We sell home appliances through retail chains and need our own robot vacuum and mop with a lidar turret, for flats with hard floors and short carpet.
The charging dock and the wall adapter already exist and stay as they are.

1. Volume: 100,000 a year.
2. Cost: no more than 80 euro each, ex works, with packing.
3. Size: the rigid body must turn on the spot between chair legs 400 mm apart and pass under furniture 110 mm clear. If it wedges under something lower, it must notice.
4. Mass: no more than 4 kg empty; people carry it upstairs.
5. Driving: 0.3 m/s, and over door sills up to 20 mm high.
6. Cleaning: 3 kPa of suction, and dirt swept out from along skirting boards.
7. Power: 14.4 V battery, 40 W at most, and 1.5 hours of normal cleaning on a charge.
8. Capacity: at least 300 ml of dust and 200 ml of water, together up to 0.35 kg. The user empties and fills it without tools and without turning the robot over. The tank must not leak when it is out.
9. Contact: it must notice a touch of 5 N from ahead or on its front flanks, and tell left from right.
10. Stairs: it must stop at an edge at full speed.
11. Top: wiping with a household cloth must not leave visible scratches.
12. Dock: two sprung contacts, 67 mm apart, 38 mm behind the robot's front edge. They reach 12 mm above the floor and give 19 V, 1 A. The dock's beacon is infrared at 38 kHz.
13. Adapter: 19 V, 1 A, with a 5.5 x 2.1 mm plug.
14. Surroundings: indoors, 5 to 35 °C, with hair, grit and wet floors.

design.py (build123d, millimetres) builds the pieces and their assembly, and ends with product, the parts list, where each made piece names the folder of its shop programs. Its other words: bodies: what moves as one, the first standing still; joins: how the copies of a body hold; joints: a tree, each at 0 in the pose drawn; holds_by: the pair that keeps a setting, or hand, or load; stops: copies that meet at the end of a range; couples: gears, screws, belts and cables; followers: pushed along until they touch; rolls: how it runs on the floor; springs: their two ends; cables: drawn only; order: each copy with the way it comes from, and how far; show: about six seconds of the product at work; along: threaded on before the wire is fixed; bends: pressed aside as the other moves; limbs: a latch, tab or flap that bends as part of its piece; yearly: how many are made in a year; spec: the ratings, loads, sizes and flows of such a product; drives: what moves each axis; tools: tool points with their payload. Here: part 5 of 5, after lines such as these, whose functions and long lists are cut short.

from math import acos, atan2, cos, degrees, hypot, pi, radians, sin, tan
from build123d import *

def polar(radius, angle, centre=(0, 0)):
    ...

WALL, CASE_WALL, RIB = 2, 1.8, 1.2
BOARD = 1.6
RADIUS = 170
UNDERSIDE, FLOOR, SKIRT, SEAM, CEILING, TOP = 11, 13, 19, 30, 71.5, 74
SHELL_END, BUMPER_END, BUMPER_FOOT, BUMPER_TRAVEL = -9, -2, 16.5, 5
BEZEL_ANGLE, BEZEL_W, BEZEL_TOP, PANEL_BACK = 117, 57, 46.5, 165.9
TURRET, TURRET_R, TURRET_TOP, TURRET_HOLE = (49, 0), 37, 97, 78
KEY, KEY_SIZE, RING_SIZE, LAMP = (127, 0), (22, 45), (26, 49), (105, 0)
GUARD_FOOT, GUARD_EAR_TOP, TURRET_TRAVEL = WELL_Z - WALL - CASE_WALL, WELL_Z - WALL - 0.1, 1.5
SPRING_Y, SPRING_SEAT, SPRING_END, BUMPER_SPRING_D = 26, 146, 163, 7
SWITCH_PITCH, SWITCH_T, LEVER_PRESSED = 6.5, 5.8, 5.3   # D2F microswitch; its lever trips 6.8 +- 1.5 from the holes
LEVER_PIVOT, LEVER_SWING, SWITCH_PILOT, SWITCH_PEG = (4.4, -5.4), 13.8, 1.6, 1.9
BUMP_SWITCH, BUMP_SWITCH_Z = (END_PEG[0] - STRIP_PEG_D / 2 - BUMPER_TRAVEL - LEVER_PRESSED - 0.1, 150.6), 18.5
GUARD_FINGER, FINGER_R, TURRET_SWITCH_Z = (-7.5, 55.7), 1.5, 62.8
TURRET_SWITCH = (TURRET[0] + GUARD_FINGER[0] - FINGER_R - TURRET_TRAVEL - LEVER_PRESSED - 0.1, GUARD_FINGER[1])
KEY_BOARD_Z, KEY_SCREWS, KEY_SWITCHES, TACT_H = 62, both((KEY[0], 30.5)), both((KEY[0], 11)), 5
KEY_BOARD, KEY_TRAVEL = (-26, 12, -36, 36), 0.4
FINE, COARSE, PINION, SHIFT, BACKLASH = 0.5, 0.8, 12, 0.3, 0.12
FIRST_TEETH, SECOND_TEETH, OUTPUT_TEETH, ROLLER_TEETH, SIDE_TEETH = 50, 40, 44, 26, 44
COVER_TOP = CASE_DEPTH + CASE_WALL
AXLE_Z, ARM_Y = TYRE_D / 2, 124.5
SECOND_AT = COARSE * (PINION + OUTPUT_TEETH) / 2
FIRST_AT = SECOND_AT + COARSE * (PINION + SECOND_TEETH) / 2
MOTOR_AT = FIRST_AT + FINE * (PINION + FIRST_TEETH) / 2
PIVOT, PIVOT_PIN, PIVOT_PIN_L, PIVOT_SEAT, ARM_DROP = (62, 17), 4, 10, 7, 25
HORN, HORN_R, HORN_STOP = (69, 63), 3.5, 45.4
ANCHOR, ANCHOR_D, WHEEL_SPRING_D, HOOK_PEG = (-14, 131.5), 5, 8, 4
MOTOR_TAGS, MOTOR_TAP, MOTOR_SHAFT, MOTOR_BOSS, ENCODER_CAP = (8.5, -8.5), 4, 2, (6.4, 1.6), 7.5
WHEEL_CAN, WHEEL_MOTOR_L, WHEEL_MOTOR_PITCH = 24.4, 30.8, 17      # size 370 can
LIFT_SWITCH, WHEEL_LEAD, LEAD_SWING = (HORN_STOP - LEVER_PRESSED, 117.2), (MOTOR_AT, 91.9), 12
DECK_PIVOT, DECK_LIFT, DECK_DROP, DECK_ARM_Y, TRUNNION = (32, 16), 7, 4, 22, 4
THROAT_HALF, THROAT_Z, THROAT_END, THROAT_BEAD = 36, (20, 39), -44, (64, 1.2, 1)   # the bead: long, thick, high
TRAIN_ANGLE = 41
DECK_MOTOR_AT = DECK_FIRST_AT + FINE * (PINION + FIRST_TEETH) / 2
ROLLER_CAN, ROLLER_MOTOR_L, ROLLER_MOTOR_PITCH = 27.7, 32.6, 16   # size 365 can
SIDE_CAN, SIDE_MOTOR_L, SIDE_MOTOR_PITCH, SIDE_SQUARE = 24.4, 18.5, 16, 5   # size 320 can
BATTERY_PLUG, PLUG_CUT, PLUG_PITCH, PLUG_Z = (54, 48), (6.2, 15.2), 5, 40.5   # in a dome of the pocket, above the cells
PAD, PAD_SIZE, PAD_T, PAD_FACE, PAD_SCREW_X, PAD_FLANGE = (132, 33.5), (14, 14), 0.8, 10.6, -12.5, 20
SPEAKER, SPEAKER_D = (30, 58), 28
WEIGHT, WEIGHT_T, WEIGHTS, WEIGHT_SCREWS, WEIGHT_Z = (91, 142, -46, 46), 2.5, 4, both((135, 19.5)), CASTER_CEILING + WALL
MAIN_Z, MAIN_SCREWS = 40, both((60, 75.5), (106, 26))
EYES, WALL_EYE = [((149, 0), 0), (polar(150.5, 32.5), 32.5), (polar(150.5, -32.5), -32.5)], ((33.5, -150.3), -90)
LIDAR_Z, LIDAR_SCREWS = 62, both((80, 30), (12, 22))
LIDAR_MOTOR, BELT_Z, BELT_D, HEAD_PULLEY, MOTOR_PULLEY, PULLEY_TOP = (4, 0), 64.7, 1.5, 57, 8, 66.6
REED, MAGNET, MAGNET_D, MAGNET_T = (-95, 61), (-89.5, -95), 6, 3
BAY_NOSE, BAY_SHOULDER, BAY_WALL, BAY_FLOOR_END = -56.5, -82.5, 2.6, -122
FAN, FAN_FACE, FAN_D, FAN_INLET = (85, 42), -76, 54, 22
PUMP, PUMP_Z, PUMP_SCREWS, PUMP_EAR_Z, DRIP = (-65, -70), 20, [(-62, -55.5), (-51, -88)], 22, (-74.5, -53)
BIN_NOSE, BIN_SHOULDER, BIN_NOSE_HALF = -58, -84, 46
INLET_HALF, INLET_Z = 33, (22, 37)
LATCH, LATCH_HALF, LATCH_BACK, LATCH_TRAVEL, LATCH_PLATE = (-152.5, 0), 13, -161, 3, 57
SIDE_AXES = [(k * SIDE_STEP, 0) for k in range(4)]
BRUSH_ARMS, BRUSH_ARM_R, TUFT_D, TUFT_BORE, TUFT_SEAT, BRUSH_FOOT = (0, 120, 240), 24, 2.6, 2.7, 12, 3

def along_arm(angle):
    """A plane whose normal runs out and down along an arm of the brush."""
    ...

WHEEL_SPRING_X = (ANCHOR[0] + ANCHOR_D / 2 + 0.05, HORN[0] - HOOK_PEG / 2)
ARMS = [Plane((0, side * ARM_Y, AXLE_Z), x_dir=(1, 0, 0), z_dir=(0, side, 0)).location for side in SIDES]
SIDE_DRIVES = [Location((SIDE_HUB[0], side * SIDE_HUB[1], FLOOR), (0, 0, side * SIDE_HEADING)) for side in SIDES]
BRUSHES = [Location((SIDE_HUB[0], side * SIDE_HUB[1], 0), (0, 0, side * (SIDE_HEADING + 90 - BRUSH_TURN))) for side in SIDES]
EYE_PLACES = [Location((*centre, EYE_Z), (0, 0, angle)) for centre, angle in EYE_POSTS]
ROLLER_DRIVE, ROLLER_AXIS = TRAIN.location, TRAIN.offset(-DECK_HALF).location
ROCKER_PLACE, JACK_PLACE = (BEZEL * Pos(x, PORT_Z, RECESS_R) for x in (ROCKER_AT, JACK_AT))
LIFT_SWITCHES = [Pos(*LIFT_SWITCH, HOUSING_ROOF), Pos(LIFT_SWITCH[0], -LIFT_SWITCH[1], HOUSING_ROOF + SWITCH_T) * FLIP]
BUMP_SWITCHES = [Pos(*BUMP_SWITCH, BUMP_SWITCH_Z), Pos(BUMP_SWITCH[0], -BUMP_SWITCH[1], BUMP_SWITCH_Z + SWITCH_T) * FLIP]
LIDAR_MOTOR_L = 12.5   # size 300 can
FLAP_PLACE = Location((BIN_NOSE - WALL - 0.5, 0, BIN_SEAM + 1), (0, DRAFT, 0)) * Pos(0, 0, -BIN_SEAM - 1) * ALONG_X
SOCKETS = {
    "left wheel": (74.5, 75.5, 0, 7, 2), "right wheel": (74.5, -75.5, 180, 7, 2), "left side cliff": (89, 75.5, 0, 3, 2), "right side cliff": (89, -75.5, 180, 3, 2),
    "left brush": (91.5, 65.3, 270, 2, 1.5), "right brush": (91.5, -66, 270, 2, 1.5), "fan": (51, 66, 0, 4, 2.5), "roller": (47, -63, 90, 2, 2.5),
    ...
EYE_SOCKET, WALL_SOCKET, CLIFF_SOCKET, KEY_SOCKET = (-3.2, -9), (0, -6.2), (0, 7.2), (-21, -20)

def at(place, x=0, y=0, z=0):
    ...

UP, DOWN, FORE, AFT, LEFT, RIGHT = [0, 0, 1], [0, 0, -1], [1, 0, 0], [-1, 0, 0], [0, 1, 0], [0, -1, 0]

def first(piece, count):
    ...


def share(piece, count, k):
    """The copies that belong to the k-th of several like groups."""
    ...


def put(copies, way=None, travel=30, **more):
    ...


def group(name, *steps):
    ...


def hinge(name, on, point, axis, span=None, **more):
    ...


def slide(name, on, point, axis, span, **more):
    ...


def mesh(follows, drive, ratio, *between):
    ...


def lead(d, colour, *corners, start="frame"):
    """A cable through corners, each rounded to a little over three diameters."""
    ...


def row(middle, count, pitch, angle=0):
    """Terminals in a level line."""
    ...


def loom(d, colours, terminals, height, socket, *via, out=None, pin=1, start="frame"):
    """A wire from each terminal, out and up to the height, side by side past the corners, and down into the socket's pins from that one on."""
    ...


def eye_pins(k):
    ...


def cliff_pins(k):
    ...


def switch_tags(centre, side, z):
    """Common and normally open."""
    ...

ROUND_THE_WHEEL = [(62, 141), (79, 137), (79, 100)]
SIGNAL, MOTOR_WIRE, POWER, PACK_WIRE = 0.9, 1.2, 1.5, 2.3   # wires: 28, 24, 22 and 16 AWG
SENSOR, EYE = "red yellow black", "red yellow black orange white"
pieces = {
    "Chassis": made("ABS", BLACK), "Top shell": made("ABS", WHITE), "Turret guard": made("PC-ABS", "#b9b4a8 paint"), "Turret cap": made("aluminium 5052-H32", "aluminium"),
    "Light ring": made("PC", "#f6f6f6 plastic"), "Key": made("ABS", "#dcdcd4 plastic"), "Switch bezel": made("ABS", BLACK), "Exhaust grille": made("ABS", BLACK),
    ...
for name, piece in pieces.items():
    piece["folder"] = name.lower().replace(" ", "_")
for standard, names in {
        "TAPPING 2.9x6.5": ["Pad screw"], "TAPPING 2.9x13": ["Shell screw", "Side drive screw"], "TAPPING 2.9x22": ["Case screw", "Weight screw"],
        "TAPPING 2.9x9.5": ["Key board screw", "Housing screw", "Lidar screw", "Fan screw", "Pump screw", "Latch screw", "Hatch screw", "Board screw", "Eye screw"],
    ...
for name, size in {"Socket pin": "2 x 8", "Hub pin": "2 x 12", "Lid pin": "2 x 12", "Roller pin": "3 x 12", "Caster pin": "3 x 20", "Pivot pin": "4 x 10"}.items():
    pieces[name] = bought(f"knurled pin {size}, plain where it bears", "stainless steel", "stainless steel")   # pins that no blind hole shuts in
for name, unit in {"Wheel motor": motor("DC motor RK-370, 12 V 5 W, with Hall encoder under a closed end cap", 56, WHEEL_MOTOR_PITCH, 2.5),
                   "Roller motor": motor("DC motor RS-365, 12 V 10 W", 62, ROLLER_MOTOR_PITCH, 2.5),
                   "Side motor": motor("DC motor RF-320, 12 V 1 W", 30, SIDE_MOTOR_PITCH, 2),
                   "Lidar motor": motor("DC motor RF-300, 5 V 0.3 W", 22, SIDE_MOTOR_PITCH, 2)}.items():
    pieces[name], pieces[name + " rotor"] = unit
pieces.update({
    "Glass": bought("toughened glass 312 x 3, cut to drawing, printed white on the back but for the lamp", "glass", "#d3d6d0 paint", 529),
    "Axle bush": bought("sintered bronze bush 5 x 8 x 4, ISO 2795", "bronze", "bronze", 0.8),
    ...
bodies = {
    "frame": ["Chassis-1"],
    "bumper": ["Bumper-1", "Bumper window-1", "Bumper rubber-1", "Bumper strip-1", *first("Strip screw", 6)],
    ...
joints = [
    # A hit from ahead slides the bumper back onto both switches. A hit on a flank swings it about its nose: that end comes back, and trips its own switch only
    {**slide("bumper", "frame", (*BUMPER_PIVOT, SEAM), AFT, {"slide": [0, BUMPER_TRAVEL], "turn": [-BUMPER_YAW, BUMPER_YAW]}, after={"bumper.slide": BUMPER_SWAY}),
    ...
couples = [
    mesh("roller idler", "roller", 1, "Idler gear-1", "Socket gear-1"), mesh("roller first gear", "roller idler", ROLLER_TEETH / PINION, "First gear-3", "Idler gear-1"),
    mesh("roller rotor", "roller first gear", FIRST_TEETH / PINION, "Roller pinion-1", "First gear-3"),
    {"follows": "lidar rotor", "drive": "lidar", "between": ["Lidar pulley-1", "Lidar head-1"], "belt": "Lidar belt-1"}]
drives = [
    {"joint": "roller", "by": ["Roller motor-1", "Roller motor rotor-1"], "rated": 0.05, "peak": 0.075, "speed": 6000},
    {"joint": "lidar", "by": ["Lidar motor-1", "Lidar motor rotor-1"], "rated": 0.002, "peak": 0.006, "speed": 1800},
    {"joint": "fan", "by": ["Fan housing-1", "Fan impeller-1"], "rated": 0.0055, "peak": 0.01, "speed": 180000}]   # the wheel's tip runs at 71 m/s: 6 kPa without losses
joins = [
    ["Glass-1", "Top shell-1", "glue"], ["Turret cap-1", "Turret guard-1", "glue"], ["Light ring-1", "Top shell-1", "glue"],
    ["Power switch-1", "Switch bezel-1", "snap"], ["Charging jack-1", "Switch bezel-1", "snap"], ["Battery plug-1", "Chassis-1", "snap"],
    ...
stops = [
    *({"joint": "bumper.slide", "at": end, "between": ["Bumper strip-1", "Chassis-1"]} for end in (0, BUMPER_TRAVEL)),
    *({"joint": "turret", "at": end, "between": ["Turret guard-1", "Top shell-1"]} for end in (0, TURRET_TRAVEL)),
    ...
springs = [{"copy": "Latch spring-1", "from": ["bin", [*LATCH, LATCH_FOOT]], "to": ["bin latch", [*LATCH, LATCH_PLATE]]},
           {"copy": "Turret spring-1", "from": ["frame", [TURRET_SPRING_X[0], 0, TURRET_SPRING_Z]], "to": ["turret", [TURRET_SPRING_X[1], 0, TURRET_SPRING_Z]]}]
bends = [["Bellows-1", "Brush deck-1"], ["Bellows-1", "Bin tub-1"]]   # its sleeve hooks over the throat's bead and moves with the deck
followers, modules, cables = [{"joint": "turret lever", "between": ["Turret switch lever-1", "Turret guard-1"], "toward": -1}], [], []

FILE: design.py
for k, side, hand in ((1, 1, "left"), (2, -1, "right")):
    arm, drive, out, inward = ARMS[k - 1], SIDE_DRIVES[k - 1], [0, side, 0], [0, -side, 0]
    housing, case = f"{hand.title()} wheel housing-1", f"{hand.title()} wheel arm-1"
    inner_bush, outer_bush = share("Axle bush", 2, k)
    inner_pivot, outer_pivot = share("Pivot pin", 2, k)
    slow_gear, fast_gear = share("Side gear", 2, k)
    hub_pin, side_pins = f"Hub pin-{k}", share("Side pin", 2, k)
    bodies.update({
        f"{hand} arm": [case, f"Arm cover-{k}", f"Wheel motor-{k}", inner_bush, outer_bush, inner_pivot, outer_pivot, *share("Arm screw", 4, k), *share("Arm pin", 2, k),
                        *share("Wheel motor screw", 2, k)],
        f"{hand} wheel": [f"Tyre-{k}", f"Wheel hub-{k}", f"Axle-{k}", f"Output gear-{k}", f"Axle washer-{k}", f"Axle screw-{k}"],
        f"{hand} second gear": [f"Second gear-{k}"], f"{hand} first gear": [f"First gear-{k}"], f"{hand} wheel rotor": [f"Wheel motor rotor-{k}", f"Motor pinion-{k}"],
        f"{hand} brush": [f"Side brush-{k}", f"Side output gear-{k}", f"Felt washer-{k}", f"Brush screw-{k}", *share("Bristle tuft", 3, k)],
        f"{hand} brush slow gear": [slow_gear], f"{hand} brush fast gear": [fast_gear], f"{hand} brush rotor": [f"Side motor rotor-{k}", f"Motor pinion-{k + 2}"],
        f"{hand} plunger": [f"Key plunger-{k}"], f"{hand} bumper lever": [f"Bumper switch lever-{k}"], f"{hand} lift lever": [f"Lift switch lever-{k}"]})
    joints += [
        hinge(f"{hand} arm", "frame", (PIVOT[0], side * ARM_Y, PIVOT[1]), RIGHT, [0, ARM_DROP], lifted=True),
        *(hinge(f"{hand} {name}", f"{hand} arm", at(arm, x), LEFT) for name, x in (("wheel", 0), ("second gear", SECOND_AT), ("first gear", FIRST_AT), ("wheel rotor", MOTOR_AT))),
        *(hinge(f"{hand} {name}", "frame", at(drive, *axis, 6), UP) for name, axis in zip(("brush", "brush slow gear", "brush fast gear", "brush rotor"), SIDE_AXES)),
        slide(f"{hand} plunger", "frame", (*KEY_SWITCHES[k - 1], KEY_BOARD_Z + BOARD + 3), UP, [-KEY_TRAVEL, 0]),
        hinge(f"{hand} bumper lever", "frame", at(BUMP_SWITCHES[k - 1], *LEVER_PIVOT, 3), [0, 0, side], [0, LEVER_SWING]),
        hinge(f"{hand} lift lever", "frame", at(LIFT_SWITCHES[k - 1], *LEVER_PIVOT, 3), [0, 0, side], [0, LEVER_SWING])]
    followers += [{"joint": f"{hand} plunger", "between": [f"Key plunger-{k}", "Key-1"], "toward": 1},
                  {"joint": f"{hand} bumper lever", "between": [f"Bumper switch lever-{k}", "Bumper strip-1"], "toward": -1},
                  {"joint": f"{hand} lift lever", "between": [f"Lift switch lever-{k}", case], "toward": -1}]
    couples += [
        mesh(f"{hand} second gear", f"{hand} wheel", OUTPUT_TEETH / PINION, f"Second gear-{k}", f"Output gear-{k}"),
        mesh(f"{hand} first gear", f"{hand} second gear", SECOND_TEETH / PINION, f"First gear-{k}", f"Second gear-{k}"),
        mesh(f"{hand} wheel rotor", f"{hand} first gear", FIRST_TEETH / PINION, f"Motor pinion-{k}", f"First gear-{k}"),
        mesh(f"{hand} brush slow gear", f"{hand} brush", SIDE_TEETH / PINION, slow_gear, f"Side output gear-{k}"),
        mesh(f"{hand} brush fast gear", f"{hand} brush slow gear", SIDE_TEETH / PINION, fast_gear, slow_gear),
        mesh(f"{hand} brush rotor", f"{hand} brush fast gear", SIDE_TEETH / PINION, f"Motor pinion-{k + 2}", fast_gear)]
    drives += [{"joint": f"{hand} wheel", "by": [f"Wheel motor-{k}", f"Wheel motor rotor-{k}"], "rated": 0.15, "peak": 0.5, "speed": 520},
               {"joint": f"{hand} brush", "by": [f"Side motor-{k}", f"Side motor rotor-{k}"], "rated": 0.02, "peak": 0.05, "speed": 900}]
    joins += [[one, other, "press"] for one, other in (
        (inner_bush, case), (outer_bush, f"Arm cover-{k}"), *((pin, case) for pin in share("Arm pin", 2, k)), (f"Motor pinion-{k}", f"Wheel motor rotor-{k}"),
        (f"Output gear-{k}", f"Axle-{k}"), (f"Wheel hub-{k}", f"Axle-{k}"), (f"Tyre-{k}", f"Wheel hub-{k}"), (inner_pivot, case), (outer_pivot, case),
        (hub_pin, f"Side gear lid-{k}"), *((pin, f"Side gear case-{k}") for pin in side_pins), (f"Motor pinion-{k + 2}", f"Side motor rotor-{k}"))]
    joins += [[f"Key switch-{k}", "Key board-1", "solder"], *([tuft, f"Side brush-{k}", "glue"] for tuft in share("Bristle tuft", 3, k))]
    stops += [{"joint": f"{hand} arm", "at": end, "between": [case, housing]} for end in (0, ARM_DROP)]
    springs += [{"copy": f"Wheel spring-{k}", "from": ["frame", [WHEEL_SPRING_X[0], side * ANCHOR[1], HORN[1]]], "to": [f"{hand} arm", [WHEEL_SPRING_X[1], side * ANCHOR[1], HORN[1]]]},
                {"copy": f"Bumper spring-{k}", "from": ["frame", [SPRING_SEAT, side * SPRING_Y, SEAM]], "to": ["bumper", [SPRING_END, side * SPRING_Y, SEAM]]}]
    modules += [
        group(f"{hand} axle", put(f"Axle-{k}"), put(f"Output gear-{k}", out)),
        group(f"{hand} cover", put(f"Arm cover-{k}"), put(outer_bush, inward)),
        group(f"{hand} wheel", put(f"Wheel hub-{k}"), put(f"Tyre-{k}", out)),
        group(f"{hand} housing", put(housing), put([f"Lift switch-{k}", f"Lift switch lever-{k}"], UP), put(f"Lift switch screw-{k}", UP)),
        group(f"{hand} wheel module", put(case), put(inner_bush, inward), put(share("Arm pin", 2, k), out), put([f"Wheel motor-{k}", f"Wheel motor rotor-{k}"], inward, 55),
              put(share("Wheel motor screw", 2, k), out), put(f"Motor pinion-{k}", out), put(f"@{hand} axle", out, 45), put(f"First gear-{k}", out), put(f"Second gear-{k}", out),
              put(f"@{hand} cover", out), put(share("Arm screw", 4, k), out), put(f"@{hand} wheel", inward, 45),
              put(f"Axle washer-{k}", inward), put(f"Axle screw-{k}", inward), put(f"@{hand} housing", UP, 70), put(inner_pivot, inward), put(outer_pivot, out), put(f"Wheel spring-{k}", UP)),
        group(f"{hand} brush motor", put(f"Side gear lid-{k}"), put(hub_pin, DOWN), put([f"Side motor-{k}", f"Side motor rotor-{k}"], UP), put(share("Side motor screw", 2, k), DOWN),
              put(f"Motor pinion-{k + 2}", DOWN)),
        group(f"{hand} brush drive", put(f"Side gear case-{k}"), put(side_pins, UP), put(f"Side output gear-{k}", UP), put(slow_gear, UP), put(fast_gear, UP), put(f"@{hand} brush motor", UP)),
        group(f"{hand} brush", put(f"Side brush-{k}"),
              *(put(tuft, (BRUSHES[k - 1] * along_arm(a).location).z_axis.direction) for tuft, a in zip(share("Bristle tuft", 3, k), BRUSH_ARMS)))]
    pad_corner, beside_weight = (PAD[0] + PAD_SCREW_X + 3, side * (PAD[1] + 4.5)), (128, side * (WEIGHT[3] + 4))   # the pad's lead keeps clear of the plates' sheared edges
    round_the_wheel = [(x, side * y) for x, y in ROUND_THE_WHEEL]
    cables += [
        *loom(MOTOR_WIRE, "red blue orange yellow black", row((WHEEL_LEAD[0], side * WHEEL_LEAD[1], AXLE_Z + WHEEL_CAN / 2 + 1), 5, 1.3, 90 - side * 90), 66, f"{hand} wheel", start=f"{hand} arm"),
        *loom(SIGNAL, "green green", switch_tags(LIFT_SWITCH, side, 59.5), 60, f"{hand} wheel", (LIFT_SWITCH[0] - 9, side * 100), (66, side * 100), out=(-4, 0, 0), pin=6),
        *loom(SIGNAL, "red blue", [at(drive, SIDE_AXES[3][0] + x, 0, COVER_TOP + SIDE_MOTOR_L + 3) for x in MOTOR_TAGS], 58, f"{hand} brush"),
        *loom(SIGNAL, SENSOR, cliff_pins(k - 1), 56, f"{hand} cliff"),
        *loom(SIGNAL, SENSOR, cliff_pins(k + 1), 60, f"{hand} side cliff", *round_the_wheel),
        *loom(SIGNAL, EYE, eye_pins(k), 59, f"{hand} eye"),
        *loom(SIGNAL, "white white", switch_tags(BUMP_SWITCH, side, BUMP_SWITCH_Z + SWITCH_T / 2), 58, f"{hand} bump", *round_the_wheel, (79, side * 84), out=(-3.2, 0, 0)),
        lead(POWER, "red" if side > 0 else "black", *((*place, PAD_FLANGE + POWER / 2) for place in (pad_corner, beside_weight)), (*beside_weight, 55),
             *((SOCKETS["pads"][0], SOCKETS["pads"][1] + side * 1.25, z) for z in (55, MAIN_Z + BOARD)))]

# Rails. Pack, 14.4 V, 7.8 A with every motor at its limit: 10 A blade plug, 16 AWG lead, 10 A socket and fuse, then a 50 A transistor whose gate the rocker switches. All drives and
# both regulators lie behind that transistor, so the rocker cuts them on the dock too. Charge, 19 V, 1 A: jack (power lead) or pads, through a charger chip that holds 1 A and 16.8 V
# by itself and watches the pack's thermistor; it feeds the pack's side of the transistor.
# 5 V, 2 A: step-down converter, for lidar, lidar motor, pump, encoders and speaker. 3.3 V, 1 A: step-down converter, for the Linux module that maps, the processor, gyroscope and sensors.
# Wheel motors: a DRV8870 bridge each, limited to 1.5 A, shorted to brake; encoder and lift switch share the wheel plug. Roller: a third one, with the same limit. Side brushes (0.2 A) and pump:
# low-side transistors with freewheel diodes; the right brush's socket has its poles reversed, so that both brushes sweep inward. Fan: pack voltage, 2 A, with speed input and speed signal. Lidar: supply, data and motor on one lead.
# Eyes with their receivers for the dock's beacon, wall eye, cliff sensors, bumper and turret switches, reed and keys: inputs.
# The 12 V motors are pulsed down from the pack's voltage. The leads of lidar, turret switch and keys have a loop, so that the shell lifts far enough to unplug them.
TAG_Z = LIDAR_Z - WALL - LIDAR_MOTOR_L - 1.2
LANE = -99.5   # between the roller's gear case and the right wheel housing
cables += [
    *loom(PACK_WIRE, "red white black", row((*BATTERY_PLUG, PLUG_Z + 6), 3, PLUG_PITCH, 90), 64.5, "battery"),
    *loom(MOTOR_WIRE, "red black blue yellow", row((FAN_FACE + 27, FAN[0], FAN[1] + 10), 4, 2, 90), 62, "fan", (10, 72), (38, 72), out=(19, 0, 0)),
    *loom(SIGNAL, "white white", switch_tags(TURRET_SWITCH, 1, TURRET_SWITCH_Z + SWITCH_T / 2), 51, "turret", (0, 60), (0, 46), out=(-4, 0, 0)),
    *loom(SIGNAL, "red black", row((*SPEAKER, FLOOR + 5.5), 2, 6), 56, "speaker"),
    *loom(SIGNAL, "red black yellow black red blue", row((TURRET[0], 35, LIDAR_Z - 4.5), 6, 1.5), LIDAR_Z - 4.5, "lidar", (-4, 40), (-4, 56), (44, 56), out=(0, 5, 0)),
    *(lead(SIGNAL, colour, (LIDAR_MOTOR[0] + x, 1, TAG_Z), (LIDAR_MOTOR[0] + x, 9 - x / 4, TAG_Z), *((26, 9 - x / 4, z) for z in (TAG_Z, LIDAR_Z - 8)))
      for colour, x in zip(("red", "blue"), MOTOR_TAGS)),
    *loom(SIGNAL, "red black grey grey grey grey", row((KEY[0] + KEY_SOCKET[0], KEY_SOCKET[1], KEY_BOARD_Z), 6, 2, 90), 52, "keys", (103, 28), (114, 28), (114, -6)),
    *loom(SIGNAL, EYE, eye_pins(0), 57, "front eye"),
    *loom(SIGNAL, SENSOR, row(at(EYE_PLACES[-1], *WALL_SOCKET, BOARD), 3, 1.5, WALL_EYE[1]), 63, "wall eye", *((x, -y) for x, y in ROUND_THE_WHEEL)),
    *loom(MOTOR_WIRE, "red blue", [at(ROLLER_DRIVE, DECK_MOTOR_AT + x, 0, -ROLLER_MOTOR_L - 3) for x in MOTOR_TAGS], 58, "roller", (38, -38), out=(0, 5, 0), start="deck"),
    *(wire for place, colours, height, pin in ((JACK_PLACE, "black red", 62.5, 1), (ROCKER_PLACE, "white black", 60, 3))
      for wire in loom(POWER, colours, [at(place, 0, y, -15) for y in (3.3, -3.3)], height, "power", (-38, LANE), (43, LANE), (43, -66), out=polar(-9, -BEZEL_ANGLE), pin=pin)),
    *loom(SIGNAL, "red blue", row((PUMP[0], PUMP[1] - 34, PUMP_Z + 2.5), 2, 5), 64.8, "pump", (-46, LANE), (48, LANE), out=(0, -6, 0)),
    *loom(SIGNAL, "purple purple", row((BAY_SHOULDER + BAY_WALL + 2.4, REED[0], 66.4), 2, 2, 90), 66.4, "reed", (-46, LANE), (66, LANE))]

bezel_out, grille_out = ([*polar(1, a), 0] for a in (-BEZEL_ANGLE, BEZEL_ANGLE))
order = [
    *modules,
    group("caster", put("Caster fork-1"), put("Caster stem-1", DOWN), put("Caster roller-1", DOWN), put("Caster pin-1", LEFT)),
    group("roller", put("Roller tube-1"), put("Drive cap-1", RIGHT), put("Idle cap-1", LEFT), put("Roller pin-1", LEFT),
          *(put(strip, [cos(radians(TRAIN_ANGLE + a + 20)), 0, sin(radians(TRAIN_ANGLE + a + 20))])
            for strip, a in zip(("Bristle strip-1", "Rubber blade-1", "Bristle strip-2", "Rubber blade-2"), (0, 90, 180, 270))), put("Roller block-1", LEFT)),
    group("roller cover", put("Roller gear cover-1"), put(["Socket pin-1", *first("Case pin", 2)], LEFT), put("Idler gear-1", LEFT), put("First gear-3", LEFT)),
    group("roller drive", put("Roller gear case-1"), put(["Roller motor-1", "Roller motor rotor-1"], LEFT), put(first("Roller motor screw", 2), RIGHT),
          put("Roller pinion-1", RIGHT), put(["Bearing outer ring-1", "Bearing inner ring-1"], RIGHT), put("Socket gear-1", RIGHT), put("@roller cover", RIGHT), put(first("Cover screw", 2), RIGHT)),
    group("deck", put("Brush deck-1"), put("@roller", DOWN, 45), put("@roller drive", RIGHT, 60), put(first("Case screw", 2), RIGHT)),
    group("guard", put("Roller guard-1"), put("Guard lip-1", DOWN)),
    group("fan", put(["Fan housing-1", "Fan impeller-1"]), put("Fan gasket-1", AFT), put("Exhaust duct-1", LEFT), put("Exhaust foam-1", grille_out)),
    group("bezel", put("Switch bezel-1"), put(["Power switch-1", "Rocker-1"], bezel_out), put("Charging jack-1", bezel_out)),
    group("lidar", put(["Lidar base-1", "Lidar head-1"]), put(["Lidar motor-1", "Lidar motor rotor-1"], DOWN), put(first("Lidar motor screw", 2), UP), put("Lidar pulley-1", UP),
          put("Lidar belt-1", in_place="wound")),   # it is stretched over the two pulleys
    group("key board", put("Key board-1"), *(put([f"Key switch-{k}", f"Key plunger-{k}"], UP) for k in (1, 2))),
    group("turret", put("Turret guard-1"), put("Turret cap-1", UP)),
    group("shell", put("Top shell-1"), put("@turret", DOWN, 85), put(first("Guard washer", 3), DOWN), put(first("Guard screw", 3), DOWN), put("Turret spring-1", UP),
          put("Light ring-1", UP), put("Glass-1", UP), put("Key-1", DOWN), put("@key board", DOWN, 70), put(first("Key board screw", 2), DOWN),
          put(["Turret switch-1", "Turret switch lever-1"], DOWN, 60), put("Turret switch screw-1", DOWN), put("@lidar", DOWN, 80), put(first("Lidar screw", 4), DOWN)),
    group("bumper", put("Bumper-1"), put("Bumper window-1", FORE), put("Bumper rubber-1", FORE)),
    group("filter", put(["Pleated filter-1", "Filter band-1"]), put("Foam filter-1", RIGHT)),
    group("mop", put("Mop carrier-1"), put(share("Mop magnet", 3, 2), UP), put("Mop pad-1", DOWN)),
    group("lid", put("Bin lid-1"), put("Lid magnet-2", DOWN)),
    group("bin", put("Bin tub-1"), put("Water valve-1", FORE), put("Inlet flap-1", path=[[-5, 0, 0], [0, 0, 40]]), put("Bin top-1", UP), put("Bin magnet-1", UP),
          put("Lid magnet-1", UP), put(share("Mop magnet", 3, 1), DOWN), put("Lid seal-1", UP), put("@filter", path=[[0, -33, 0], [12.8, 0, 0], [0, 0, 60]]), put("@lid", UP),
          put("Lid pin-1", LEFT), put("Lid pin-2", RIGHT), put("Latch spring-1", UP), put("Bin latch-1", UP), put("Latch washer-1", UP), put("Latch screw-1", UP),
          put("Fill plug-1", UP), put("@mop", DOWN)),
    put("Chassis-1"), put("@caster", DOWN, 45), put("Stem clip-1", AFT, 10), put(first("Cliff housing", 4), UP), put(first("Cliff lens", 8), UP), put(first("Cliff board", 4), UP),
    put(first("Charging pad", 2), UP), put(first("Pad screw", 2), UP), *(put(plate, UP) for plate in first("Counterweight", WEIGHTS)), put(first("Weight screw", 2), UP),
    put("Speaker-1", UP), put("Reed switch-1", FORE, 10), put("Battery plug-1", DOWN),
    *(put([f"Bumper switch-{k}", f"Bumper switch lever-{k}"], UP) for k in (1, 2)), put(first("Bumper switch screw", 2), UP),
    put("@deck", UP, 80), put(first("Pivot cap", 2), UP), put(first("Cap screw", 4), UP), put("Bellows-1", AFT, 40),
    put("@left wheel module", UP, 80), put("@right wheel module", UP, 80), put(first("Housing screw", 8), DOWN),
    put("@left brush drive", UP, 60), put("@right brush drive", UP, 60), put(first("Side drive screw", 6), UP),
    put("Tank spigot-1", UP, 70), put("Water pump-1", UP, 70), put(first("Pump screw", 2), UP), put(["Suction hose-1", "Drip hose-1"], UP, 60),
    put("@fan", UP, 70), put(first("Fan screw", 2), UP),
    put("@bezel", UP, 60), put("Exhaust grille-1", UP, 60), put([*first("Eye board", 3), "Wall eye board-1"], UP), put(first("Eye screw", 4), UP),

    put("Main board-1", UP), put(first("Board screw", 4), UP), put(first("Bumper spring", 2), UP), put("@bin", AFT, 130),
    put("@shell", UP, 80), put(first("Shell screw", 6), DOWN, 70), put("@bumper", FORE, 180), put("Bumper strip-1", DOWN), put(first("Strip screw", 6), DOWN),
    put("@guard", DOWN), put("Battery-1", DOWN), put("Battery hatch-1", DOWN), put(first("Hatch screw", 2), DOWN),
    put(first("Felt washer", 2), DOWN), put("@left brush", DOWN), put("@right brush", DOWN), put(first("Brush screw", 2), DOWN)]


def cleaning(metres, turns, **more):
    return {"roll": 1000 * metres, "left brush": -360 * turns, "right brush": 360 * turns, "roller": 720 * turns, "lidar": 720 * turns, "fan": 1440 * turns, **more}


product = {
    "name": "Robot vacuum and mop with lidar",
    "yearly": 100000,
    "pieces": pieces, "bodies": bodies, "joins": joins, "joints": joints, "stops": stops, "couples": couples, "followers": followers,
    "springs": springs, "bends": bends, "drives": drives, "cables": cables, "order": order,
    "limbs": [{"name": "inlet flap", "of": "Inlet flap-1", "box": [[-INLET_HALF - 4, INLET_Z[0] - 4, -1], [INLET_HALF + 4, INLET_Z[1] + 2, 2]],
               "at": at(FLAP_PLACE, 0, INLET_Z[1] + 2), "axis": LEFT, "range": [0, 60], "holds_by": "load"}],
    "rolls": {"along": FORE, "wheels": [["left wheel", "Tyre-1"], ["right wheel", "Tyre-2"], ["caster roller", "Caster roller-1"]]},
    "tools": [{"on": "Bin tub-1", "at": [-110, 0, 30], "payload_kg": 0.35}],
    "show": [{"move": cleaning(0.3, 3), "seconds": 2, "steady": True},
             {"move": cleaning(0.32, 3.5, deck=DECK_LIFT, turret=TURRET_TRAVEL) | {"bumper.slide": BUMPER_TRAVEL}, "seconds": 0.4, "steady": True},
             {"move": cleaning(0.1, 6, deck=0, turret=0) | {"bumper.slide": 0, "caster swivel": 180}, "seconds": 1.6, "steady": True},
             {"move": {"bin latch": LATCH_TRAVEL}, "seconds": 0.3}, {"move": {"bin": 130}, "seconds": 1}, {"move": {"bin lid": 90}, "seconds": 0.7}],
    "spec": {"size": [2 * RADIUS, 2 * RADIUS, TURRET_TOP], "grams": 3200, "volts": 14.4, "watts": 40, "run_hours": 1.5,
             "flows": [{"of": "air", "bar": 0.03, "in": [THROAT_END + 3, 0, sum(THROAT_Z) / 2], "out": [FAN_FACE - 1, *FAN], "open": {"inlet flap": 60}, "bore": 10},
                       {"of": "water", "bar": 0.005, "in": [BIN_SHOULDER - 8, PUMP[1], PUMP_Z], "out": [*DRIP, UNDERSIDE + 0.5], "bore": 1.2}]}}
